**Hand-over note: gripper for pick-and-place heads**

I visited a builder of small pick-and-place machines. Their parts ride past the head on a carrier, and the head has to back away each time to let one in. They want a pneumatic two-finger angular gripper. Each finger swings 90°, so that fully open the two lie in one line and the front is clear.

**What it must do**
- Hold 0.28 kg by friction between parallel fingers.
- At 5 bar, give each finger 1.1 N m when parallel, and at least 0.35 N m all through the swing.
- Run 60 cycles a minute on filtered air at up to 6 bar, and still move at 1 bar for setting up.
- Work indoors from -5 to +60 °C. A part dropped when the air fails is acceptable; the cell is guarded.

**Room**
- Body at most 95 x 55 x 30 mm.
- At most 120 mm long with the fingers closed, and 125 mm across with them open.
- At most 360 g without jaws.

**What it must fit**
- Rear face: two M5 threads 38 mm apart, and a centring recess 21 H9, 1.5 mm deep.
- Broad faces: two M5 threads 36 mm apart, 50 mm from the rear; two 5.5 mm through holes 36 mm apart, 24 mm from the rear.
- One narrow side: two M5 threads 14 mm apart, 41 mm from the rear.
- The customer's jaws: two M4 screws 9 mm apart on each finger, with 28 mm between parallel fingers.
- M5 air fittings, and round 4 mm cylinder switches.

**Business**
- 1,000 a year, at a works cost of €75 or less.
- We are a machine shop for pneumatic components. New tooling must stay under €4,000, and one fitter assembles each gripper with hand tools and an arbor press.

## Design

## What the fingers ask of the cylinder

At 5 bar each finger must give 1.1 N m when parallel but only 0.35 N m elsewhere. The drive should therefore be strong at the closed end and quick over the rest. Parts are held with the fingers parallel, so the swing has to run about 1.5° past parallel to keep force on them.

I size strength at 6 bar, for two cases: both fingers share the pull, or one touches first and takes all of it.

## Stroke counts twice in the length

The drive's slide and the piston sit in line, so every millimetre of stroke adds two to the body. That decides the drive.

| Drive, sized for the same moment at parallel | Stroke | Result |
|---|---|---|
| Rack and pinions, 20 mm bore | 33 mm | Pinion radius 20.6 mm, but the pivots are only 18 mm off the axis: impossible |
| Rack and pinions, 25 mm bore, 10 mm rod, 13.2 mm radius | 21 mm | Body about 98 mm long, over the limit |
| Roller in a straight radial slot | 18.7 mm | Body about 93 mm: fits, but longer and heavier |
| Roller in a curved slot | 15.3 mm | Body 86 mm: chosen |

The curved slot costs no more to mill than a straight one. Its price is a low ratio when open, 6.6 mm per radian, which the brief allows.

## Bore

With a 20 mm bore and an 8 mm rod, the closing pull is π/4 x (20² - 8²) x 0.5 = 132 N at 5 bar. Each finger gets 66 N x 20.6 mm = 1.36 N m before friction.

- A 16 mm bore with a 6 mm rod gives 43 N x 20.6 mm = 0.89 N m, which fails even without friction.
- A 25 mm bore with 3 mm walls is 31 mm thick, over the limit.

The 20 mm bore fits a body 26 mm thick. Air drives both ways and there is no spring, since a dropped part is acceptable.

## Cam, roller and crosshead

The jaws need a 28 mm gap. With fingers 8 mm wide, the pivots stand 36 mm apart. The rollers run 9 mm off the axis.

The slot's centre line is an arc of 5.5 mm radius, centred 8.7 mm from the pivot. The roller comes closest to the pivot in mid stroke and then moves out again. So a slot centre line 6.8 mm long serves the whole 15.3 mm stroke.

At 6 bar each finger gets 79 N along the axis. The flank is steep at parallel, so the roller presses with 79 / 0.42 = 188 N. On a 5 mm wide flank of 2.95 mm radius that is about 1.0 GPa of contact pressure, and 1.4 GPa if one finger takes everything. Aluminium fingers are out; they are hardened steel, and so are the rollers.

With one finger loaded at parallel, the crosshead is pushed sideways by about 158 x 2.15 = 340 N.

- Carried by the rod alone, this puts about 610 N on the 8 x 6 mm rod bush, or 13 MPa, with its edge loaded.
- Carried by round-ended ways in the body, 24.5 mm across and starting behind the finger slot, it spreads over about 45 mm², or 7.6 MPa on average, with more at their front edge.

The ways win. Grooves in the cheeks carry them on to the nose and trap the drive pins. The slot, 10.1 mm high round a 9.8 mm head, stops the rod turning. Near the open end the head leaves the side faces, but there the side thrust is small.

## Fingers that drop behind the front face

The pivots lie 17 mm behind the front. Fully open, the gripping faces stand 13 mm behind it, which leaves room for jaws. The body has a slot 10.1 mm wide from side to side, between cheeks 7.95 mm thick. Each finger turns on a 4 mm pin held in both cheeks.

## Pieces and how they are made

| Piece | Material | Process, and what it asks |
|---|---|---|
| Body | aluminium 6063-T6 | Extruded, sawn, bored, milled, honed, hard anodised; the bore is honed to 20.04 because the coating closes it |
| Finger (2) | 42CrMo4 | Milled, hardened, ground; symmetrical, so one pattern serves both sides |
| Rod with crosshead | stainless 420 | Turned, head milled, stem hardened and ground; needs a wheel run-out behind the head |
| Cam roller (2) | 100Cr6 | Turned, hardened, ground |
| Pivot pin (2) | stainless 420 | Turned, hardened, ground centreless |
| Piston | aluminium 6061-T6 | Grooves, pilot and thread turned in one chucking |
| Rear cap | aluminium 6061-T6 | Turned, tapped, anodised |
| Front plate | stainless 304 | Laser-cut, countersunk |

The cost aim and the tooling limit decide the body. A die-casting tool would break the €4,000 limit. Milling from plain bar would add four undercut switch grooves to every body. One extrusion die gives those grooves for about 90 m of section a year.

Bought parts are the bronze bushes, needle rollers used as drive pins, nitrile seals, acetal wear ring, magnet ring, urethane bumpers, circlip and screws.

## Air and switches

Two M5 ports sit on the narrow side that has no mounting threads. They lie 6.5 mm off the middle, so the rear one passes the rear M5 mounting hole with 1.5 mm between threads. Each feeds the bore through a 1.5 mm drilling. At 100 mm/s the piston needs 314 mm² x 100 mm/s through 1.77 mm², about 18 m/s, which is modest. The front port closes the fingers and the rear port opens them. The magnet on the piston trips switches in the grooves. Nothing else is electrical, and no hose moves with the fingers.

## One fitter, an arbor press and hand tools

1. Rod seal, then rod bush, go in from the rear; the bush closes the seal's counterbore.
2. Bushes go into the fingers. Each roller hangs in its slot by a small flange, which leaves both hands free.
3. Each finger's tongue enters the crosshead, and its drive pin is pressed in.
4. This group slides in from the nose. Pivot pins drop to their floors and set screws lock them.
5. The piston enters from the rear and is screwed on with a straight driver.
6. Cap, circlip and front plate close the ends.

For service, the cap draws out by an M3 thread, and a drift through a 2.5 mm hole lifts each pivot pin.

## Check against the brief

| Target | Verdict |
|---|---|
| 90° each finger | Met at the drawn sizes only: even with all its play an empty finger swings about 90.4°, from 1.1° past parallel to 89.3°; open fingers lie in one line within about 0.7° each. But four sizes of ±0.05 mm and the bumper's 0.3 mm give let the open stop lie 0.2 mm short to 0.5 mm past, which turns each finger from 1.7° short to 4.5° past. The stop needs closer sizes or a shim, and a bumper that gives less; the buyer must say how far out of line is allowed |
| 1.1 N m parallel, 5 bar | To be tested: 1.36 N m before friction, 1.26 N m after the seals' estimated 10 N, so cam, pivots and crosshead may lose 12%; their friction must be worked out first |
| 0.35 N m through the swing | To be tested: least when open, 66 N x 6.6 mm = 0.44 N m before friction, and 0.40 N m after the seals', so 13% may still be lost |
| 0.28 kg by friction | To be tested with the moment: 1.1 N m / 33 mm = 33 N a finger; at friction 0.15 this holds 10 N against 2.7 N of weight |
| 60 cycles a minute | To be tested for life; 15.3 mm at 100 mm/s takes 0.15 s each way |
| Up to 6 bar | To be tested: the cylinder's thinnest wall sees only 0.6 x 10.5 / 2.05 = 3.1 MPa, but the drive pins' press fit already loads the crosshead highly |
| Moves at 1 bar | To be tested: 26 N of pull against an estimated 10 N of seal friction |
| -5 to +60 °C | To be tested; nitrile and urethane are chosen for it |
| Body 95 x 55 x 30 mm | Met: 86 x 48 x 26 mm |
| 120 mm closed, 125 mm open | Met: 106 and 110 mm |
| 360 g | Met: 320 g declared; the pieces add up to an estimated 307 g, of which the body is 180 g and the fingers 54 g |
| Mounting, jaws, fittings, switches | Met: all the given patterns are present, and the finger gap is 36 - 8 = 28 mm |
| €75 works cost | Not costed; pieces, bought parts and fitting time must be priced before release. The extruded section, the single finger pattern and the bought rings and bushes serve it |
| Tooling under €4,000 | Not costed; the extrusion die is the only large item, and needs a quote together with the fixtures |

Trade-offs I accept:
- Grip is lost with the air, and both fingers may then be pushed open.
- The cam slot keeps 0.1 mm of play and the pins add a little, so an empty fingertip moves by up to about 0.9 mm. A gripped part takes this up.
- High grip holds only near parallel.
- The side slots stay open to dirt, so the cams need grease.
Still open, and not accepted:
- The press fit of the drive pins loads the crosshead's thin eye to an estimated 490 MPa against a yield of 600, which needs a pressing test. The hole's tolerance and the load at 6 bar with one finger taking everything must first be added to that sum; if it then reaches yield, the eye must be thicker or the fit lighter.

design.py (build123d, millimetres) builds the pieces and their assembly, and ends with product, the parts list, where each made piece names the folder of its shop programs. Its other words: bodies: what moves as one, the first standing still; joins: how the copies of a body hold; joints: a tree, each at 0 in the pose drawn; flexible: thin and springy; stops: copies that meet at the end of a range; loops: pins that close a linkage; order: each copy with the way it comes from, and how far; show: about six seconds of the product at work; stands: false if it is held, hung or bolted down; mounted: what a wall, door or bench holds; carries: the load of its use; yearly: how many are made in a year; spec: the ratings, loads, sizes and flows of such a product; drives: what moves each axis; tools: tool points with their payload.

FILE: design.py
"""Pneumatic 180 degree angular gripper: 20 mm bore, double acting, roller and cam drive."""
from math import acos, atan2, degrees, hypot, pi, radians, tan

from build123d import *


# Stations along x count from the front face of the front plate.
LENGTH, WIDTH, HEIGHT = 86, 48, 26
PLATE_T = 2.5
EDGE_R = 0.4
SEAM = 0.4  # chamfer round the nose, against the front plate
LEAD = 0.3  # lead-in chamfer of bores, pins and shafts
PITCH = {3: 0.5, 4: 0.7, 5: 0.8}
POINT_ANGLE = 140
MOUTH = 0.2  # chamfer at a tapped or drilled hole

# Keyhole grooves for 4 mm round cylinder switches
GROOVE_SPAN, GROOVE_MOUTH, GROOVE_D, GROOVE_SINK = 20.5, 3.2, 4.2, 2.5

# Finger slot and pivots
SLOT_W, SLOT_END = 10.1, 23
PIVOT_X, PIVOT_SPAN, PIVOT_D = 17, 36, 4
PIVOT_DRILL_D, PIVOT_UNREAMED, KNOCK_OUT_D = 3.8, 0.5, 2.5  # each pin stands on a floor, with a hole for a drift
LOCK_M, LOCK_L, LOCK_Z = 3, 4, -9  # set screws of the pivot pins

# Crosshead pocket. Its two round-ended ways guide the crosshead sideways; their ends run along the cheeks and trap the drive pins.
GUIDE_W, POCKET_END, POCKET_R = 24.5, 36.5, 3
WAY_W, WAY_H = 6.4, 12.6
CAM_ROOM_W, CAM_ROOM_END = 34, 31.5  # slot through the guide faces, for the closed cams

# Mounting faces: M5 x 0.8 (ISO 261), and clearance holes for M5 (ISO 273)
MOUNT_M = 5
FACE_TAP_X, FACE_TAP_DEPTH = 36, 10
THROUGH_X, THROUGH_D = 62, 5.5
SIDE_TAP_X, SIDE_TAP_SPAN, SIDE_TAP_DEPTH = 45, 14, 8
REAR_TAP_SPAN, REAR_TAP_DEPTH = 38, 10

# Air ports for M5 x 0.8 fittings (ISO 16030), on the far side
PORT_M, PORT_DEPTH = 5, 6
PORT_XS, PORT_Z, DRILLING_D = (47.5, 77), 6.5, 1.5  # front closes, rear opens

# Cylinder
BORE, ROD_D, BORE_FLOOR = 20, 8, 45.8
BORE_HONED = BORE + 0.04  # honed first; anodising closes it to the middle of H8
RECESS_D, RECESS_DEPTH = 21, 1.5  # centring recess 21 H9
RECESS_BORED = RECESS_D + 0.05  # anodising closes it by 0.025, to the middle of H9
RAMP_L = 1.5  # 19 degree lead-in for the seals, from the recess's diameter down to the bore
PORT_RELIEF_W, PORT_RELIEF_FLANK = 1.6, 0.9  # keeps the piston seal off the rear drilling's edge on its way in
CLIP_T, CLIP_GROOVE_D, CLIP_GROOVE_W = 1, 22, 1.1  # DIN 472 for a 21 bore

# Dividing wall: the rod seal lies in an open counterbore, and the rod bush closes it
ROD_BUSH_D, ROD_BUSH_L, ROD_BUSH_PRESS = 12, 6, 0.04  # ISO 2795, s7 in H7
GLAND_D, GLAND_L, ROD_CORD = 10.5, 2.3, 1.5  # for an 8 x 1.5 O-ring
GLAND_MOUTH_D, GLAND_LEAD_L = 11.1, 0.7
PASSAGE_D = 8.3  # clear of the rod
ROD_BUSH_X = BORE_FLOOR - ROD_BUSH_L
GLAND_X = ROD_BUSH_X - GLAND_L

# Front plate
NOTCH_SPAN, NOTCH_W = 25.6, 10.6
SCREW_M, SCREW_L, SCREW_SPAN = 4, 10, 16.5
SCREW_HOLE_D, SCREW_HEAD_D, SCREW_HEAD_H = 4.5, 7.5, 2.2  # DIN 965
HEAD_RIM = SCREW_HEAD_H - (SCREW_HEAD_D - SCREW_M) / 2
COUNTERSINK_D = SCREW_HEAD_D + 2 * HEAD_RIM
SCREW_TAP_DEPTH = 9

# Finger: pivot at the origin, arm toward -x, outer face toward +y
FINGER_L, FINGER_W, FINGER_T = 37, 8, 10
BOSS_R, BLEND_R, FINGER_BREAK = 5.5, 3.5, 0.3
JAW_M, JAW_END, JAW_PITCH = 4, 4, 9  # jaw face: 2 x M4 at 9
JAW_XS = (JAW_END - FINGER_L, JAW_END + JAW_PITCH - FINGER_L)
TONGUE_T, LOBE_W, WEB_ROOT, THROAT_R = 5, 8.1, 9, 3.2  # cam tongue
ROOT_R = 0.5  # at the foot of the tongue and of the fork
BUSH_D, BUSH_L, BUSH_SINK, BUSH_PRESS = 7, 4, 0.3, 0.035  # ISO 2795, s7 in H7
CLOSED, OPEN, POSE = -1.5, 90, 30  # angle of each finger from the axis

# Cam: the slot's centre line is an arc. A roller's place counts from the pivot toward the rear.
ROLLER_SPAN, ROLLER_D, ROLLER_L = 18, 5, 5.2
FLANGE_D, FLANGE_T = 6, 0.4  # the roller hangs in its slot by this flange until it is pinned
CAM_R, CAM_OFFSET, CAM_W = 5.5, 8.7, 5.1  # the slot is hardened as milled, so it keeps 0.1 of play
HEEL_OVERRUN = 2  # degrees of arc beyond the roller's travel
AT_OPEN, STROKE = -9.4, 15.3
# Four sizes of +-0.05 and a bumper's give of 0.3 let the piston run at most 0.5 past its open stop.
RESERVE = 0.7  # travel past that stop before a roller reaches the slot's toe; the lobe clears the plate for 0.65
CAM_PLAY = (CAM_W - ROLLER_D) / 2
AT_CLOSED = AT_OPEN + STROKE
ARM = (PIVOT_SPAN - ROLLER_SPAN) / 2

# Rod with crosshead: origin on the line of the drive pins
HEAD_T, GUIDE_PLAY = 9.8, 0.08  # the body's anodising takes 0.025 of the play
HEAD_W = GUIDE_W - GUIDE_PLAY
HEAD_FRONT, HEAD_BACK, FORK_END = -3.5, 12.7, 10.2
HEAD_D, HEAD_LEAD_D, HEAD_LEAD_L = 26, 24.2, 1.6  # turned lead-in to the ways
FORK_LOW, FORK_HIGH = -2.65, 3.1  # the cheeks' inner faces; the upper one clears the rollers' flanges
FORK_W, FORK_Z = FORK_HIGH - FORK_LOW, (FORK_HIGH + FORK_LOW) / 2
NEEDLE_D, NEEDLE_L = 3, 11.8
NEEDLE_SLIP, NEEDLE_PRESS = 0.01, 0.008  # free in the upper cheek, tight only in the lower one, which lies on the anvil
RELIEF_D, RELIEF_W = 7.4, 1.2  # run-out for the grinding wheel
ROD_M, ROD_THREAD_L, NECK_D, NECK_W = 5, 6.8, 3.8, 1.5
ROD_LEAD_D, ROD_LEAD_L = 7.1, 0.9  # lead-in through the rod seal
ROD_RUN, RUN = 0.05, 0.03  # play of the rod in its bush, and of rollers and pivot pins

# Urethane bumpers, one in the piston and one in the cap. The rim of each seat is a hard stop behind it.
BUMPER_D, BUMPER_BORE, BUMPER_T = 15, 9, 1.5
BUMPER_SEAT_D, BUMPER_SEAT = 14.6, 1.2
BUMPER_PROUD = BUMPER_T - BUMPER_SEAT

# Piston: origin on its front face. Grooves are (start, width, diameter).
PISTON_D, PISTON_NOSE_D, PISTON_TAIL = 19.7, 18.5, 1.5
MAGNET_GROOVE, WEAR_GROOVE, SEAL_GROOVE = (2.1, 3.1, 14), (6.2, 3.1, 17), (10.3, 2.8, 14)
PILOT_DEPTH, PISTON_TAP_DEPTH = 3.1, 8
DRIVER_W, DRIVER_DEPTH = 2, 1  # slot for a straight driver, which also leads air past the cap's bumper
MAGNET_D, MAGNET_L, WEAR_D, WEAR_L, RING_GAP = 19, 3, 19.94, 3, 1
SEAL_L, SEAL_WAIST, SEAL_SQUEEZE = 2.2, 1.4, 0.4
PISTON_OFFSET = BORE_FLOOR + BUMPER_PROUD - PIVOT_X - AT_OPEN  # from the drive pins
ROD_SHOULDER = PISTON_OFFSET + PILOT_DEPTH

# Rear cap: origin on its front face
CAP_X = 77
PISTON_L = CAP_X - BUMPER_PROUD - PIVOT_X - AT_CLOSED - PISTON_OFFSET
CLIP_X = LENGTH - RECESS_DEPTH - CLIP_T
CAP_L, CAP_FLANGE, CAP_PLAY = CLIP_X - CAP_X, 1, 0.08
CAP_FLOAT = 0.2  # end play that lets the circlip in; the air holds the cap against it
PULLER_M, PULLER_DEPTH = 3, 3  # blind thread to draw the cap out by
CAP_GROOVE = (1.8, 2, 17.6)  # for a 17 x 1.5 O-ring
CAP_RING_D, CAP_CORD = 17, 1.5
STEP_X = CLIP_X - CAP_FLANGE - CAP_FLOAT

# Pivot pin: both ends alike
PIN_L, PIN_CENTRE_D = 24, 2
PIN_D = PIVOT_D - RUN
PIN_TIP_D, PIN_LEAD_L = 3.2, 0.8  # taper that finds the bushes
PIN_NECK_D, PIN_NECK_W = 3.4, 3  # seat of the set screw
PIVOT_DEPTH = (HEIGHT + PIN_L) / 2


def cam_lag(at, flank=0):
    """Angle at the pivot between the roller and the centre of the cam's arc; flank is 1 while it opens the finger, -1 while it closes it."""
    r = hypot(at, ARM)
    return degrees(acos((r * r + CAM_OFFSET**2 - (CAM_R + flank * CAM_PLAY) ** 2) / (2 * r * CAM_OFFSET)))


CAM_BEARING = OPEN + degrees(atan2(AT_OPEN, ARM)) + cam_lag(AT_OPEN)
CAM_CENTRE = Vector(0, -CAM_OFFSET).rotate(Axis.Z, CAM_BEARING)


def finger_angle(at, flank=0):
    return CAM_BEARING - cam_lag(at, flank) - degrees(atan2(at, ARM))


def roller_at(angle):
    """The roller's place for a finger angle."""
    front, rear = AT_OPEN, AT_CLOSED
    for _ in range(40):
        middle = (front + rear) / 2
        front, rear = (middle, rear) if finger_angle(middle) > angle else (front, middle)
    return front


def cam_angle(at):
    """Where the roller stands on the cam's arc, seen from the arc's centre."""
    way = Vector(at, -ARM).rotate(Axis.Z, finger_angle(at)) - CAM_CENTRE
    return degrees(atan2(way.Y, way.X))


CAM_FROM, CAM_TO = cam_angle(0) - HEEL_OVERRUN, cam_angle(AT_OPEN - RESERVE)


def cam_point(angle):
    return CAM_CENTRE + Vector(CAM_R, 0).rotate(Axis.Z, angle)


def core_d(m):
    return m - PITCH[m]


def point_l(d):
    return d / 2 / tan(radians(POINT_ANGLE / 2))


def drill_depth(m, depth):
    """Full-diameter depth of the tap drill under a thread of that depth."""
    return depth + 2 * PITCH[m]


def tapped_hole(m, depth):
    """A blind tapped hole with its chamfer and drill point, at the current locations."""
    CounterSinkHole(m / 2, m / 2 + MOUTH, depth, 90)
    Hole(core_d(m) / 2, drill_depth(m, depth))
    with Locations((0, 0, -drill_depth(m, depth))):
        Cone(0, core_d(m) / 2, point_l(core_d(m)), align=(Align.CENTER, Align.CENTER, Align.MAX), mode=Mode.SUBTRACT)


def half_section(*corners):
    """Half of a round piece's section, from corners (station, diameter), to revolve about x."""
    with BuildSketch() as sketch:
        with BuildLine():
            Polyline([(x, d / 2) for x, d in corners], close=True)
        make_face()
    return sketch.sketch


def groove_section(start, width, inner, outer):
    return half_section((start, inner), (start + width, inner), (start + width, outer), (start, outer))


def body_profile():
    """The extruded section, with its four switch grooves."""
    with BuildSketch() as profile:
        Rectangle(WIDTH, HEIGHT)
        with GridLocations(GROOVE_SPAN, HEIGHT - 2 * GROOVE_SINK, 2, 2):
            Circle(GROOVE_D / 2, mode=Mode.SUBTRACT)
        with GridLocations(GROOVE_SPAN, HEIGHT, 2, 2):
            Rectangle(GROOVE_MOUTH, 2 * GROOVE_SINK, mode=Mode.SUBTRACT)
        fillet([v for v in profile.vertices() if abs(v.Y) > HEIGHT / 2 - GROOVE_SINK + EDGE_R], EDGE_R)
    return profile.sketch


def cylinder_wall():
    """Corners (station, diameter) from the rear face to the bore's floor: recess, cap seat, port relief and bore."""
    front, rear = PORT_XS[1] - PORT_RELIEF_W / 2, PORT_XS[1] + PORT_RELIEF_W / 2
    return [(LENGTH, RECESS_BORED + 2 * LEAD), (LENGTH - LEAD, RECESS_BORED), (STEP_X, RECESS_BORED), (STEP_X - RAMP_L, BORE_HONED),
            (rear + PORT_RELIEF_FLANK, BORE_HONED), (rear, RECESS_BORED), (front, RECESS_BORED), (front - RAMP_L, BORE_HONED), (BORE_FLOOR, BORE_HONED)]


def gland_wall():
    """Corners from the bore's floor forward: the seats of rod bush and rod seal."""
    return [(BORE_FLOOR, ROD_BUSH_D + 2 * LEAD), (BORE_FLOOR - LEAD, ROD_BUSH_D), (ROD_BUSH_X, ROD_BUSH_D),
            (ROD_BUSH_X, GLAND_MOUTH_D), (ROD_BUSH_X - GLAND_LEAD_L, GLAND_D), (GLAND_X, GLAND_D)]


def bumper_seat():
    """Corners of a bumper's seat, in a face at station 0."""
    return [(0, BUMPER_SEAT_D + 2 * LEAD), (LEAD, BUMPER_SEAT_D), (BUMPER_SEAT, BUMPER_SEAT_D)]


NOSE = Plane((PLATE_T, 0, 0), x_dir=(0, 1, 0), z_dir=(-1, 0, 0))
REAR = Plane.YZ.offset(LENGTH)
TOP, BOTTOM = Plane.XY.offset(HEIGHT / 2), Plane((0, 0, -HEIGHT / 2), x_dir=(1, 0, 0), z_dir=(0, 0, -1))
NEAR, FAR = Plane.XZ.offset(WIDTH / 2), Plane((0, WIDTH / 2, 0), x_dir=(1, 0, 0), z_dir=(0, 1, 0))


def make_body():
    with BuildPart() as body:
        with BuildSketch(NOSE):
            Rectangle(WIDTH, HEIGHT)
        extrude(amount=PLATE_T - LENGTH)
        chamfer(body.edges().group_by(Axis.X)[0], SEAM)
        extrude(Plane.YZ * body_profile(), LENGTH, mode=Mode.INTERSECT)
        # finger slot, crosshead pocket with its ways, and cam room
        with BuildSketch(NOSE):
            Rectangle(WIDTH, SLOT_W)
        extrude(amount=PLATE_T - SLOT_END, mode=Mode.SUBTRACT)
        chamfer([e for e in body.edges().filter_by(Axis.Y).group_by(Axis.X)[0] if abs(e.center().Z) < SLOT_W], LEAD)
        with BuildSketch(NOSE):
            Rectangle(GUIDE_W - WAY_W, SLOT_W)
            with GridLocations(GUIDE_W - WAY_W, 0, 2, 1):
                RectangleRounded(WAY_W, WAY_H, POCKET_R)
        extrude(amount=PLATE_T - POCKET_END, mode=Mode.SUBTRACT)
        with BuildSketch(NOSE):
            SlotOverall(CAM_ROOM_W, 2 * POCKET_R)
        extrude(amount=PLATE_T - CAM_ROOM_END, mode=Mode.SUBTRACT)
        # cylinder, seats in the dividing wall, rod passage and circlip groove
        revolve(half_section((LENGTH, 0), *cylinder_wall(), *gland_wall(), (GLAND_X, PASSAGE_D), (POCKET_END + LEAD, PASSAGE_D),
                             (POCKET_END, PASSAGE_D + 2 * LEAD), (POCKET_END, 0)), Axis.X, mode=Mode.SUBTRACT)
        revolve(groove_section(CLIP_X + CLIP_T - CLIP_GROOVE_W, CLIP_GROOVE_W, 0, CLIP_GROOVE_D), Axis.X, mode=Mode.SUBTRACT)
        # broad faces: pivots and mounting holes
        with Locations(TOP * Pos(PIVOT_X, 0)), GridLocations(0, PIVOT_SPAN, 1, 2):
            CounterSinkHole(PIVOT_D / 2, PIVOT_D / 2 + MOUTH, PIVOT_DEPTH - PIVOT_UNREAMED, 90)
            Hole(PIVOT_DRILL_D / 2, PIVOT_DEPTH)
            Hole(KNOCK_OUT_D / 2, HEIGHT)
        for face in (TOP, BOTTOM):
            with Locations(face), GridLocations(0, PIVOT_SPAN, 1, 2):
                with Locations((THROUGH_X, 0)):
                    CounterSinkHole(THROUGH_D / 2, THROUGH_D / 2 + MOUTH, HEIGHT / 2, 90)
                with Locations((FACE_TAP_X, 0)):
                    CounterSinkHole(MOUNT_M / 2, MOUNT_M / 2 + MOUTH, FACE_TAP_DEPTH, 90)
                    Hole(core_d(MOUNT_M) / 2, HEIGHT / 2)
        # narrow sides: set screws, mounting holes and air ports
        with Locations(NEAR * Pos(PIVOT_X, LOCK_Z), FAR * Pos(PIVOT_X, -LOCK_Z)):
            CounterSinkHole(LOCK_M / 2, LOCK_M / 2 + MOUTH, (WIDTH - PIVOT_SPAN) / 2, 90)
        with Locations(NEAR * Pos(SIDE_TAP_X, 0)), GridLocations(0, SIDE_TAP_SPAN, 1, 2):
            tapped_hole(MOUNT_M, SIDE_TAP_DEPTH)
        with Locations([FAR * Pos(x, -PORT_Z) for x in PORT_XS]):
            tapped_hole(PORT_M, PORT_DEPTH)
            Hole(DRILLING_D / 2, WIDTH / 2)
        # end faces
        with Locations(NOSE), GridLocations(0, SCREW_SPAN, 1, 2):
            tapped_hole(SCREW_M, SCREW_TAP_DEPTH)
        with Locations(REAR), GridLocations(REAR_TAP_SPAN, 0, 2, 1):
            tapped_hole(MOUNT_M, REAR_TAP_DEPTH)
    return body.part


def plate_outline():
    with BuildSketch() as outline:
        add(body_profile())
        with GridLocations(WIDTH, 0, 2, 1):
            RectangleRounded(WIDTH - NOTCH_SPAN, NOTCH_W, EDGE_R, mode=Mode.SUBTRACT)
    return outline.sketch


def make_front_plate():
    with BuildPart() as plate:
        extrude(plate_outline(), PLATE_T)
        with Locations((0, 0, PLATE_T)), GridLocations(0, SCREW_SPAN, 1, 2):
            CounterSinkHole(SCREW_HOLE_D / 2, COUNTERSINK_D / 2, PLATE_T, 90)
    return plate.part


def cam_slot(width):
    with BuildSketch() as slot:
        with BuildLine(mode=Mode.PRIVATE) as line:
            CenterArc(CAM_CENTRE, CAM_R, CAM_FROM, CAM_TO - CAM_FROM)
        SlotArc(line.edges()[0], width)
    return slot.sketch


def lever_outline():
    """The arm and its boss, which have the finger's full thickness."""
    with BuildSketch() as lever:
        Rectangle(FINGER_L, FINGER_W, align=(Align.MAX, Align.CENTER))
        Circle(BOSS_R)
        fillet([v for v in lever.vertices() if -BOSS_R < v.X < 0], BLEND_R)
        chamfer(lever.vertices().group_by(Axis.X)[0], FINGER_BREAK)
    return lever.sketch


def cam_throat():
    """Centre of the hollow that touches both the boss and the lobe's toe."""
    toe, to_boss, to_toe = cam_point(CAM_TO), BOSS_R + THROAT_R, LOBE_W / 2 + THROAT_R
    return (toe.normalized() * to_boss).rotate(Axis.Z, degrees(acos((to_boss**2 + toe.length**2 - to_toe**2) / (2 * to_boss * toe.length))))


def finger_outline():
    """The lever with its cam lobe, and the webs that carry the lobe."""
    heel, toe, throat = cam_point(CAM_FROM), cam_point(CAM_TO), cam_throat()
    root = Vector(-WEB_ROOT, -FINGER_W / 2)
    front = heel + ((root - heel).normalized() * LOBE_W / 2).rotate(Axis.Z, degrees(acos(LOBE_W / 2 / (root - heel).length)))
    with BuildSketch() as outline:
        with BuildLine():
            Polyline(root, front, heel, toe, throat, (0, 0), close=True)
        make_face()
        add(cam_slot(LOBE_W))
        with Locations(throat):
            Circle(THROAT_R, mode=Mode.SUBTRACT)
        add(lever_outline())
        fillet(outline.vertices().sort_by_distance(root)[0], BLEND_R)
    return outline.sketch


def make_finger():
    with BuildPart() as finger:
        extrude(lever_outline(), FINGER_T / 2, both=True)
        chamfer([e for e in finger.edges() if abs(e.center().Z) > FINGER_T / 2 - FINGER_BREAK], FINGER_BREAK)
        with BuildSketch():
            Circle(FINGER_L + BOSS_R)
        extrude(amount=TONGUE_T / 2, both=True)
        fillet([e for face in finger.faces().filter_by(Axis.Z) if abs(face.center().Z) < FINGER_W / 2 for e in face.inner_wires()[0].edges()], ROOT_R)
        extrude(finger_outline(), FINGER_T, both=True, mode=Mode.INTERSECT)
        extrude(cam_slot(CAM_W), TONGUE_T / 2, both=True, mode=Mode.SUBTRACT)
        with Locations(Plane.XY.offset(FINGER_T / 2), Plane.YX.offset(FINGER_T / 2)):
            CounterSinkHole(BUSH_D / 2, BUSH_D / 2 + LEAD, FINGER_T / 2, 90)
        with Locations([Plane((x, side * FINGER_W / 2, 0), z_dir=(0, side, 0)) for x in JAW_XS for side in (1, -1)]):
            CounterSinkHole(JAW_M / 2, JAW_M / 2 + MOUTH, FINGER_W / 2, 90)
    return finger.part


def head_outline():
    """The crosshead seen from the front: its sides follow the ways."""
    with BuildSketch() as outline:
        RectangleRounded(HEAD_W, WAY_H - GUIDE_PLAY, POCKET_R - GUIDE_PLAY / 2)
        Rectangle(HEAD_D, HEAD_T, mode=Mode.INTERSECT)
    return outline.sketch


def make_rod():
    stem, tip = ROD_D - ROD_RUN, ROD_SHOULDER + ROD_THREAD_L
    with BuildPart() as rod:
        revolve(half_section(
            (HEAD_FRONT, 0), (HEAD_FRONT, HEAD_D), (HEAD_BACK - HEAD_LEAD_L, HEAD_D), (HEAD_BACK, HEAD_LEAD_D),
            (HEAD_BACK, RELIEF_D), (HEAD_BACK + RELIEF_W, RELIEF_D),
            (HEAD_BACK + RELIEF_W, stem), (ROD_SHOULDER - ROD_LEAD_L, stem), (ROD_SHOULDER, ROD_LEAD_D), (ROD_SHOULDER, NECK_D),
            (ROD_SHOULDER + NECK_W, NECK_D), (ROD_SHOULDER + NECK_W, ROD_M), (tip - 2 * LEAD, ROD_M), (tip, ROD_M - 4 * LEAD), (tip, 0)), Axis.X)
        extrude(Plane.YZ.offset(HEAD_FRONT) * head_outline(), tip - HEAD_FRONT, mode=Mode.INTERSECT)
        with BuildSketch(Plane.YZ.offset(HEAD_FRONT)), Locations((0, FORK_Z)):
            Rectangle(HEAD_D, FORK_W)
        extrude(amount=FORK_END - HEAD_FRONT, mode=Mode.SUBTRACT)
        fillet(rod.edges().filter_by(Axis.Y).filter_by_position(Axis.X, FORK_END - LEAD, FORK_END + LEAD), ROOT_R)
        chamfer([e for e in rod.edges().filter_by(Axis.Y).group_by(Axis.X)[0] if abs(e.center().Z) < FORK_HIGH + LEAD], LEAD)
        with Locations((0, 0, HEAD_T / 2)), GridLocations(0, ROLLER_SPAN, 1, 2):
            Hole((NEEDLE_D - NEEDLE_PRESS) / 2, HEAD_T)
            CounterSinkHole((NEEDLE_D + NEEDLE_SLIP) / 2, NEEDLE_D / 2 + LEAD, HEAD_T / 2, 90)
    return rod.part


def make_piston():
    with BuildPart() as piston:
        revolve(half_section(
            (BUMPER_SEAT, 0), *reversed(bumper_seat()), (0, PISTON_NOSE_D - 2 * LEAD), (LEAD, PISTON_NOSE_D),
            (MAGNET_GROOVE[0], PISTON_NOSE_D), (MAGNET_GROOVE[0], PISTON_D), (PISTON_L - PISTON_TAIL, PISTON_D),
            (PISTON_L, PISTON_D - 2 * PISTON_TAIL), (PISTON_L, 0)), Axis.X)
        for groove in (MAGNET_GROOVE, WEAR_GROOVE, SEAL_GROOVE):
            revolve(groove_section(*groove, BORE), Axis.X, mode=Mode.SUBTRACT)
        with Locations(Plane.ZY.offset(-BUMPER_SEAT)):
            CounterSinkHole(ROD_D / 2, ROD_D / 2 + LEAD, PILOT_DEPTH - BUMPER_SEAT, 90)
        with Locations(Plane.ZY.offset(-PILOT_DEPTH)):
            tapped_hole(ROD_M, PISTON_TAP_DEPTH)
        with BuildSketch(Plane.YZ.offset(PISTON_L)):
            Rectangle(BORE, DRIVER_W)
        extrude(amount=-DRIVER_DEPTH, mode=Mode.SUBTRACT)
    return piston.part


def cap_wall():
    """Corners (station, diameter) of the cap's outside; its taper sits in the bore's lead-in."""
    spigot, flange = BORE - CAP_PLAY, RECESS_BORED - CAP_PLAY
    return [(0, spigot - 2 * LEAD), (LEAD, spigot), (CAP_L - CAP_FLANGE - RAMP_L, spigot), (CAP_L - CAP_FLANGE, flange), (CAP_L, flange)]


def make_rear_cap():
    with BuildPart() as cap:
        revolve(half_section((BUMPER_SEAT, 0), *reversed(bumper_seat()), *cap_wall(), (CAP_L, 0)), Axis.X)
        revolve(groove_section(*CAP_GROOVE, RECESS_D), Axis.X, mode=Mode.SUBTRACT)
        with Locations(Plane.YZ.offset(CAP_L)):
            tapped_hole(PULLER_M, PULLER_DEPTH)
    return cap.part


def make_pivot_pin():
    with BuildPart() as pin:
        with BuildSketch(Plane.XZ):
            Polygon((0, 0), (PIN_D / 2, 0), (PIN_D / 2, PIN_L / 2 - PIN_LEAD_L), (PIN_TIP_D / 2, PIN_L / 2),
                    (PIN_CENTRE_D / 2, PIN_L / 2), (0, (PIN_L - PIN_CENTRE_D) / 2), align=None)
            with Locations((PIN_NECK_D / 2, -LOCK_Z)):
                Rectangle(PIN_D, PIN_NECK_W, align=(Align.MIN, Align.CENTER), mode=Mode.SUBTRACT)
            mirror(about=Plane.XZ)
        revolve(axis=Axis.Z)
    return pin.part


def sleeve(outer, inner, length, edge):
    with BuildPart() as part:
        Cylinder(outer / 2, length)
        Hole(inner / 2)
        chamfer(part.edges().filter_by(GeomType.CIRCLE), edge)
    return part.part


def make_cam_roller():
    with BuildPart() as part:
        Cylinder(ROLLER_D / 2, ROLLER_L)
        chamfer(part.edges().sort_by(Axis.Z)[0], MOUTH)
        with BuildSketch(Plane.XY.offset(ROLLER_L / 2)):
            Circle(FLANGE_D / 2)
        extrude(amount=FLANGE_T)
        with Locations(Plane.XY.offset(ROLLER_L / 2 + FLANGE_T), Plane.YX.offset(ROLLER_L / 2)):
            CounterSinkHole((NEEDLE_D + RUN) / 2, (NEEDLE_D + RUN) / 2 + MOUTH, ROLLER_L, 90)
    return part.part


def make_pivot_bush():
    return sleeve(BUSH_D + BUSH_PRESS, PIVOT_D, BUSH_L, LEAD)


def make_rod_bush():
    return sleeve(ROD_BUSH_D + ROD_BUSH_PRESS, ROD_D, ROD_BUSH_L, MOUTH)


def make_drive_pin():
    with BuildPart() as needle:
        Cylinder(NEEDLE_D / 2, NEEDLE_L)
        chamfer(needle.edges().filter_by(GeomType.CIRCLE), LEAD)
    return needle.part


def split_ring(outer, inner, length):
    with BuildPart() as ring:
        with BuildSketch(Plane.YZ):
            Circle(outer / 2)
            Circle(inner / 2, mode=Mode.SUBTRACT)
            Rectangle(RING_GAP, outer, align=(Align.CENTER, Align.MIN), mode=Mode.SUBTRACT)
        extrude(amount=length / 2, both=True)
    return ring.part


def make_magnet_ring():
    return split_ring(MAGNET_D, MAGNET_GROOVE[2], MAGNET_L)


def make_wear_ring():
    return split_ring(WEAR_D, WEAR_GROOVE[2], WEAR_L)


def make_piston_seal():
    """A waisted two-way seal, with its crown as moulded."""
    inner, outer = SEAL_GROOVE[2] / 2, BORE / 2 + SEAL_SQUEEZE
    with BuildPart() as seal:
        with BuildSketch():
            with Locations((0, (inner + outer) / 2)):
                RectangleRounded(SEAL_L, outer - inner, SEAL_L / 3)
                with GridLocations(SEAL_WAIST + SEAL_L / 2, 0, 2, 1):
                    Circle(SEAL_L / 4, mode=Mode.SUBTRACT)
        revolve(axis=Axis.X)
    return seal.part


def o_ring(bore, cord):
    with BuildPart() as ring:
        Torus((bore + cord) / 2, cord / 2)
    return ring.part


def make_rod_seal():
    return o_ring(ROD_D, ROD_CORD)


def make_cap_o_ring():
    return o_ring(CAP_RING_D, CAP_CORD)


def make_bumper():
    with BuildPart() as bumper:
        revolve(groove_section(0, BUMPER_T, BUMPER_BORE, BUMPER_D), Axis.X)
    return bumper.part


def make_circlip():
    """DIN 472 21 x 1, as it sits in its groove."""
    back, lug, eye, gap, lug_angle = 2.4, 4.2, 2, 5, 28
    with BuildPart() as clip:
        with BuildSketch(Plane.YZ):
            Circle(CLIP_GROOVE_D / 2)
            with Locations((0, back / 4)):
                Circle(CLIP_GROOVE_D / 2 - back * 3 / 4, mode=Mode.SUBTRACT)
            with PolarLocations(RECESS_D / 2 - lug / 2, 2, 90 - lug_angle, 4 * lug_angle):
                Circle(lug / 2)
                Circle(eye / 2, mode=Mode.SUBTRACT)
            Rectangle(gap, CLIP_GROOVE_D, align=(Align.CENTER, Align.MIN), mode=Mode.SUBTRACT)
        extrude(amount=CLIP_T)
    return clip.part


def make_plate_screw():
    """DIN 965 countersunk screw with a cross recess, H2."""
    recess, wing, depth, tip = 4.4, 0.9, 2.4, 0.4
    with BuildPart() as screw:
        with BuildSketch(Plane.XZ):
            Polygon((0, 0), (0, -SCREW_L), (SCREW_M / 2 - tip, -SCREW_L), (SCREW_M / 2, tip - SCREW_L), (SCREW_M / 2, -SCREW_HEAD_H),
                    (SCREW_HEAD_D / 2, -HEAD_RIM), (SCREW_HEAD_D / 2, 0), align=None)
        revolve(axis=Axis.Z)
        for plane in (Plane.XZ, Plane.YZ):
            with BuildSketch(plane):
                Polygon((-recess / 2, 0), (-wing / 2, -depth), (wing / 2, -depth), (recess / 2, 0), align=None)
            extrude(amount=wing / 2, both=True, mode=Mode.SUBTRACT)
        Cone(wing / 2, recess / 4, depth, align=(Align.CENTER, Align.CENTER, Align.MAX), mode=Mode.SUBTRACT)
    return screw.part


def make_set_screw():
    """ISO 4026 set screw with a flat point."""
    key, socket, tip = 1.5, 1.6, 0.35
    with BuildPart() as screw:
        Cylinder(LOCK_M / 2, LOCK_L, align=(Align.CENTER, Align.CENTER, Align.MAX))
        chamfer(screw.edges().sort_by(Axis.Z)[0], tip)
        with BuildSketch():
            RegularPolygon(key / 2, 6, major_radius=False)
        extrude(amount=-socket, mode=Mode.SUBTRACT)
    return screw.part


MID = HEIGHT / 2
AT_POSE = roller_at(POSE)
PINS_X = PIVOT_X + AT_POSE
PISTON_X = PINS_X + PISTON_OFFSET
TO_OPEN, TO_CLOSED = AT_POSE - AT_OPEN, AT_POSE - AT_CLOSED
SWING = [finger_angle(AT_CLOSED, 1) - POSE, finger_angle(AT_OPEN, -1) - POSE]
SIDES = (-1, 1)  # near, far
ALONG_X = Rot(0, 90, 0)


def on_axis(x):
    return Pos(x, 0, MID)


def in_groove(x, groove):
    return on_axis(x + groove[0] + groove[1] / 2)


def pivot(side):
    return [PIVOT_X, side * PIVOT_SPAN / 2, MID]


def roller(side):
    return [PINS_X, side * ROLLER_SPAN / 2, MID]


def finger_place(side):
    return Pos(*pivot(side)) * Rot(90 - 90 * side, 0, 0) * Rot(0, 0, -POSE)


def cam_centre(side):
    return list((finger_place(side) * Pos(CAM_CENTRE)).position)


def jaw(side):
    """The outer jaw hole, on the gripping face."""
    return list((finger_place(side) * Pos(JAW_XS[0], -FINGER_W / 2)).position)


if __name__ == "__main__":
    finger, bush, pin, cam_roller = make_finger(), make_pivot_bush(), make_pivot_pin(), make_cam_roller()
    needle, screw, set_screw, bumper = make_drive_pin(), make_plate_screw(), make_set_screw(), make_bumper()
    bush_z, lock_y = (FINGER_T - BUSH_L) / 2 - BUSH_SINK, (PIVOT_SPAN + PIN_NECK_D) / 2 + LOCK_L
    assembly = Compound(children=[
        on_axis(0) * make_body(),  # Body-1
        on_axis(0) * Location(NOSE) * make_front_plate(),  # Front plate-1
        *[Pos(0, 0, MID + s * SCREW_SPAN / 2) * Rot(0, -90, 0) * screw for s in SIDES],  # Plate screw
        *[finger_place(s) * finger for s in SIDES],  # Finger
        *[Pos(*pivot(s)) * Pos(0, 0, k * bush_z) * bush for s in SIDES for k in SIDES],  # Pivot bush
        *[Pos(*pivot(s)) * pin for s in SIDES],  # Pivot pin
        *[Pos(PIVOT_X, s * lock_y, MID + LOCK_Z) * Rot(-90 * s, 0, 0) * set_screw for s in SIDES],  # Set screw
        on_axis(PINS_X) * make_rod(),  # Rod-1
        *[Pos(*roller(s)) * needle for s in SIDES],  # Drive pin
        *[Pos(*roller(s)) * cam_roller for s in SIDES],  # Cam roller
        on_axis(GLAND_X + (GLAND_L - GLAND_LEAD_L) / 2) * ALONG_X * make_rod_seal(),  # Rod seal-1
        on_axis(ROD_BUSH_X + ROD_BUSH_L / 2) * ALONG_X * make_rod_bush(),  # Rod bush-1
        on_axis(PISTON_X) * make_piston(),  # Piston-1
        *[on_axis(x - BUMPER_PROUD) * bumper for x in (PISTON_X, CAP_X)],  # Bumper
        in_groove(PISTON_X, MAGNET_GROOVE) * make_magnet_ring(),  # Magnet ring-1
        in_groove(PISTON_X, WEAR_GROOVE) * make_wear_ring(),  # Wear ring-1
        in_groove(PISTON_X, SEAL_GROOVE) * make_piston_seal(),  # Piston seal-1
        on_axis(CAP_X) * make_rear_cap(),  # Rear cap-1
        in_groove(CAP_X, CAP_GROOVE) * ALONG_X * make_cap_o_ring(),  # Cap O-ring-1
        on_axis(CLIP_X) * make_circlip(),  # Circlip-1
    ])

RATED_BAR, MOST_BAR = 5, 6
PULL = pi / 4 * (BORE**2 - ROD_D**2) / 10  # closing force, newtons a bar, before some 10 N of seal friction
GRIP_MOMENT = 1.1  # N m at each finger, parallel, at 5 bar: half the pull on a cam ratio of 20.6 mm a radian, less friction
SWING_MOMENT = 0.35  # N m at each finger at 5 bar, the least of the whole swing: fully open, on 6.6 mm a radian
PAYLOAD = 0.28  # kg
UP, DOWN, FRONT, BACK = [0, 0, 1], [0, 0, -1], [-1, 0, 0], [1, 0, 0]


def thread(male, m, start, end):
    return {"male": male, "d": m, "pitch": PITCH[m], "from": start, "to": end}


product = {
    "name": "Pneumatic 180 degree angular gripper, 20 mm bore",
    "yearly": 1000,
    "pieces": {
        "Body": {"folder": "body", "material": "aluminium 6063-T6", "finish": "hard anodised aluminium"},
        "Front plate": {"folder": "front_plate", "material": "stainless steel 304", "finish": "stainless steel"},
        "Finger": {"folder": "finger", "material": "alloy steel 42CrMo4", "finish": "blackened steel"},
        "Pivot pin": {"folder": "pivot_pin", "material": "stainless steel 420", "finish": "stainless steel"},
        "Rod": {"folder": "rod", "material": "stainless steel 420", "finish": "stainless steel",  # bar in condition QT800, yield 600 MPa
                "threads": [thread(True, ROD_M, [ROD_SHOULDER + NECK_W, 0, 0], [ROD_SHOULDER + ROD_THREAD_L, 0, 0])]},
        "Cam roller": {"folder": "cam_roller", "material": "bearing steel 100Cr6", "finish": "steel"},
        "Piston": {"folder": "piston", "material": "aluminium 6061-T6", "finish": "aluminium",
                   "threads": [thread(False, ROD_M, [PILOT_DEPTH, 0, 0], [PILOT_DEPTH + PISTON_TAP_DEPTH, 0, 0])]},
        "Rear cap": {"folder": "rear_cap", "material": "aluminium 6061-T6", "finish": "anodised aluminium"},
        "Plate screw": {"bought": "DIN 965 M4x10 countersunk screw, cross recess, A2", "material": "stainless steel 304", "finish": "stainless steel",
                        "threads": [thread(True, SCREW_M, [0, 0, -SCREW_HEAD_H], [0, 0, -SCREW_L])]},
        "Set screw": {"bought": "ISO4026 M3x4", "material": "stainless steel 304", "finish": "stainless steel"},
        "Pivot bush": {"bought": "sintered bronze bush ISO 2795 4x7x4, oil filled", "material": "sintered bronze", "finish": "bronze"},
        "Rod bush": {"bought": "sintered bronze bush ISO 2795 8x12x6, oil filled", "material": "sintered bronze", "finish": "bronze"},
        "Drive pin": {"bought": "needle roller DIN 5402 3x11.8 G2, sorted 0/-0.002, 60 HRC", "material": "bearing steel 100Cr6", "finish": "steel"},
        "Rod seal": {"bought": "ORING 8x1.5", "material": "rubber NBR", "finish": "black rubber"},
        "Piston seal": {"bought": "two-way pneumatic piston seal 20x14x2.2, NBR", "material": "rubber NBR", "finish": "black rubber"},
        "Cap O-ring": {"bought": "ORING 17x1.5", "material": "rubber NBR", "finish": "black rubber"},
        "Bumper": {"bought": "urethane washer 9x15x1.5, 90 Shore A", "material": "TPU", "finish": "#c8962d plastic"},
        "Magnet ring": {"bought": "rubber-bonded piston magnet ring 19x14x3, split", "material": "rubber NBR", "finish": "#3a332e rubber", "grams": 1.35},  # ferrite-filled nitrile
        "Wear ring": {"bought": "piston guide ring 20x17x3, acetal, split", "material": "acetal (POM)", "finish": "white plastic", "flexible": True},
        "Circlip": {"bought": "internal circlip DIN 472 21x1", "material": "spring steel", "finish": "blackened steel", "flexible": True},
    },
    "bodies": {
        "body": ["Body-1"],
        "piston": ["Piston-1", "Rod-1", "Drive pin-1", "Drive pin-2", "Bumper-1", "Magnet ring-1", "Wear ring-1", "Piston seal-1"],
        "near roller": ["Cam roller-1"],
        "far roller": ["Cam roller-2"],
        "near finger": ["Finger-1", "Pivot bush-1", "Pivot bush-2"],
        "far finger": ["Finger-2", "Pivot bush-3", "Pivot bush-4"],
    },
    "joins": [
        *[[f"Pivot bush-{k + 1}", f"Finger-{k // 2 + 1}", "press"] for k in range(4)],
        *[[f"Drive pin-{k}", "Rod-1", "press"] for k in (1, 2)],
        ["Circlip-1", "Body-1", "snap"],
        ["Wear ring-1", "Piston-1", "snap"],
        ["Magnet ring-1", "Piston-1", "snap"],
        ["Rod bush-1", "Body-1", "press"],
        ["Bumper-1", "Piston-1", "press"],  # each bumper's rim is squeezed 3% in its seat
        ["Bumper-2", "Rear cap-1", "press"],
    ],
    "joints": [
        {"name": "piston", "type": "slide", "on": "body", "moves": "piston", "at": [PISTON_X, 0, MID], "axis": FRONT, "range": [TO_CLOSED, TO_OPEN]},
        # The piston drives each finger from CLOSED to OPEN; the range adds the cam's backlash at each end.
        {"name": "near finger", "type": "hinge", "on": "body", "moves": "near finger", "at": pivot(-1), "axis": UP, "range": SWING},
        {"name": "far finger", "type": "hinge", "on": "body", "moves": "far finger", "at": pivot(1), "axis": DOWN, "range": SWING},
        # Each roller travels along its closed slot, about the centre of the slot's arc
        {"name": "near roller", "type": "hinge", "on": "near finger", "moves": "near roller", "at": cam_centre(-1), "axis": UP},
        {"name": "far roller", "type": "hinge", "on": "far finger", "moves": "far roller", "at": cam_centre(1), "axis": UP},
    ],
    # The drive pins tie the rollers to the crosshead, so the cams drive both ways.
    "loops": [{"between": [f"{name} roller", "piston"], "at": roller(s), "axis": UP} for name, s in zip(("near", "far"), SIDES)],
    "stops": [
        {"joint": "piston", "at": TO_OPEN, "between": ["Bumper-1", "Body-1"]},
        {"joint": "piston", "at": TO_CLOSED, "between": ["Piston-1", "Bumper-2"]},
    ],
    # Supply: air at 1 to 6 bar from the host's 5/2 valve, to the two M5 ports. The gripper has no electric part.
    "drives": [{"joint": "piston", "by": ["Body-1", "Piston-1"], "rated": round(PULL * RATED_BAR), "peak": round(PULL * MOST_BAR), "speed": 100, "brake": False}],
    # The part is held between both fingers, by friction; each carries half.
    "tools": [{"on": f"Finger-{k}", "at": jaw(s), "payload_kg": PAYLOAD / 2} for k, s in enumerate(SIDES, 1)],
    "carries": [{"on": ["Finger-1", "Finger-2"], "newtons": round(PAYLOAD * 9.81, 1)}],
    "order": [
        {"put": ["Body-1"]},
        {"put": ["Rod seal-1"], "from": BACK, "travel": 52},
        {"put": ["Rod bush-1"], "from": BACK, "travel": 50},
        *[{"group": name, "steps": [
            {"put": [f"Finger-{k}"]},
            {"put": [f"Pivot bush-{2 * k - 1}"], "from": DOWN, "travel": 8},
            {"put": [f"Pivot bush-{2 * k}"], "from": UP, "travel": 8},
            {"put": [f"Cam roller-{k}"], "from": UP, "travel": 10},  # hung by its flange in the slot's greased heel, which locates it
        ]} for k, name in ((1, "near lever"), (2, "far lever"))],
        {"group": "linkage", "steps": [
            {"put": ["Rod-1"]},
            {"put": ["@near lever"], "from": FRONT, "travel": 20},
            {"put": ["Drive pin-1"], "from": UP, "travel": 14},
            {"put": ["@far lever"], "from": FRONT, "travel": 20},
            {"put": ["Drive pin-2"], "from": UP, "travel": 14},
        ]},
        {"put": ["@linkage"], "from": FRONT, "travel": 70},
        {"put": ["Pivot pin-1", "Pivot pin-2"], "from": UP, "travel": 28},
        {"put": ["Set screw-1"], "from": [0, -1, 0], "travel": 8},  # both with thread locker
        {"put": ["Set screw-2"], "from": [0, 1, 0], "travel": 8},
        {"group": "piston", "steps": [
            {"put": ["Piston-1"]},
            {"put": ["Magnet ring-1"], "from": FRONT, "travel": 10},
            {"put": ["Wear ring-1"], "from": BACK, "travel": 14},
            {"put": ["Piston seal-1"], "from": BACK, "travel": 10},
            {"put": ["Bumper-1"], "from": FRONT, "travel": 5},
        ]},
        {"put": ["@piston"], "from": BACK, "travel": 40},  # greased, and screwed on with thread locker
        {"group": "cap", "steps": [
            {"put": ["Rear cap-1"]},
            {"put": ["Cap O-ring-1"], "from": FRONT, "travel": 6},
            {"put": ["Bumper-2"], "from": FRONT, "travel": 5},
        ]},
        {"put": ["@cap"], "from": BACK, "travel": 12},
        {"put": ["Circlip-1"], "from": BACK, "travel": 6},  # closed with pliers
        {"put": ["Front plate-1"], "from": FRONT, "travel": 25},
        {"put": ["Plate screw-1", "Plate screw-2"], "from": FRONT, "travel": 14},  # with thread locker
    ],
    "show": [
        {"move": {"piston": TO_OPEN}, "seconds": 1.5, "steady": True},
        {"move": {"piston": TO_CLOSED}, "seconds": 3, "steady": True},
        {"move": {"piston": 0}, "seconds": 1.5, "steady": True},
    ],
    "stands": False,
    "mounted": ["Body-1"],
    "spec": {
        "grams": 320,
        "size": [None, None, HEIGHT],
        "mates": [["Body-1", "M5"], ["Finger-1", "M4"], ["Finger-2", "M4"]],
        # Each finger gets half the pull. SWING_MOMENT holds all through the swing, GRIP_MOMENT with the fingers parallel.
        "work": [{"drive": "piston", "by": "fluid", "out": name, "travel": OPEN - CLOSED, "newtons": SWING_MOMENT * 1000, "rated": round(PULL * RATED_BAR / 2)}
                 for name in ("near finger", "far finger")],
        "loads": [{"in": "Body-1", "bar": MOST_BAR}, *[{"joint": name, "newton_metres": GRIP_MOMENT * MOST_BAR / RATED_BAR} for name in ("near finger", "far finger")]],
        "flows": [{"of": "air", "bar": MOST_BAR, "in": [x, WIDTH / 2 - 1, MID + PORT_Z], "out": [chamber, 0, MID + PORT_Z], "bore": DRILLING_D}
                  for x, chamber in zip(PORT_XS, (BORE_FLOOR + 3, CAP_X - 3))],
    },
}
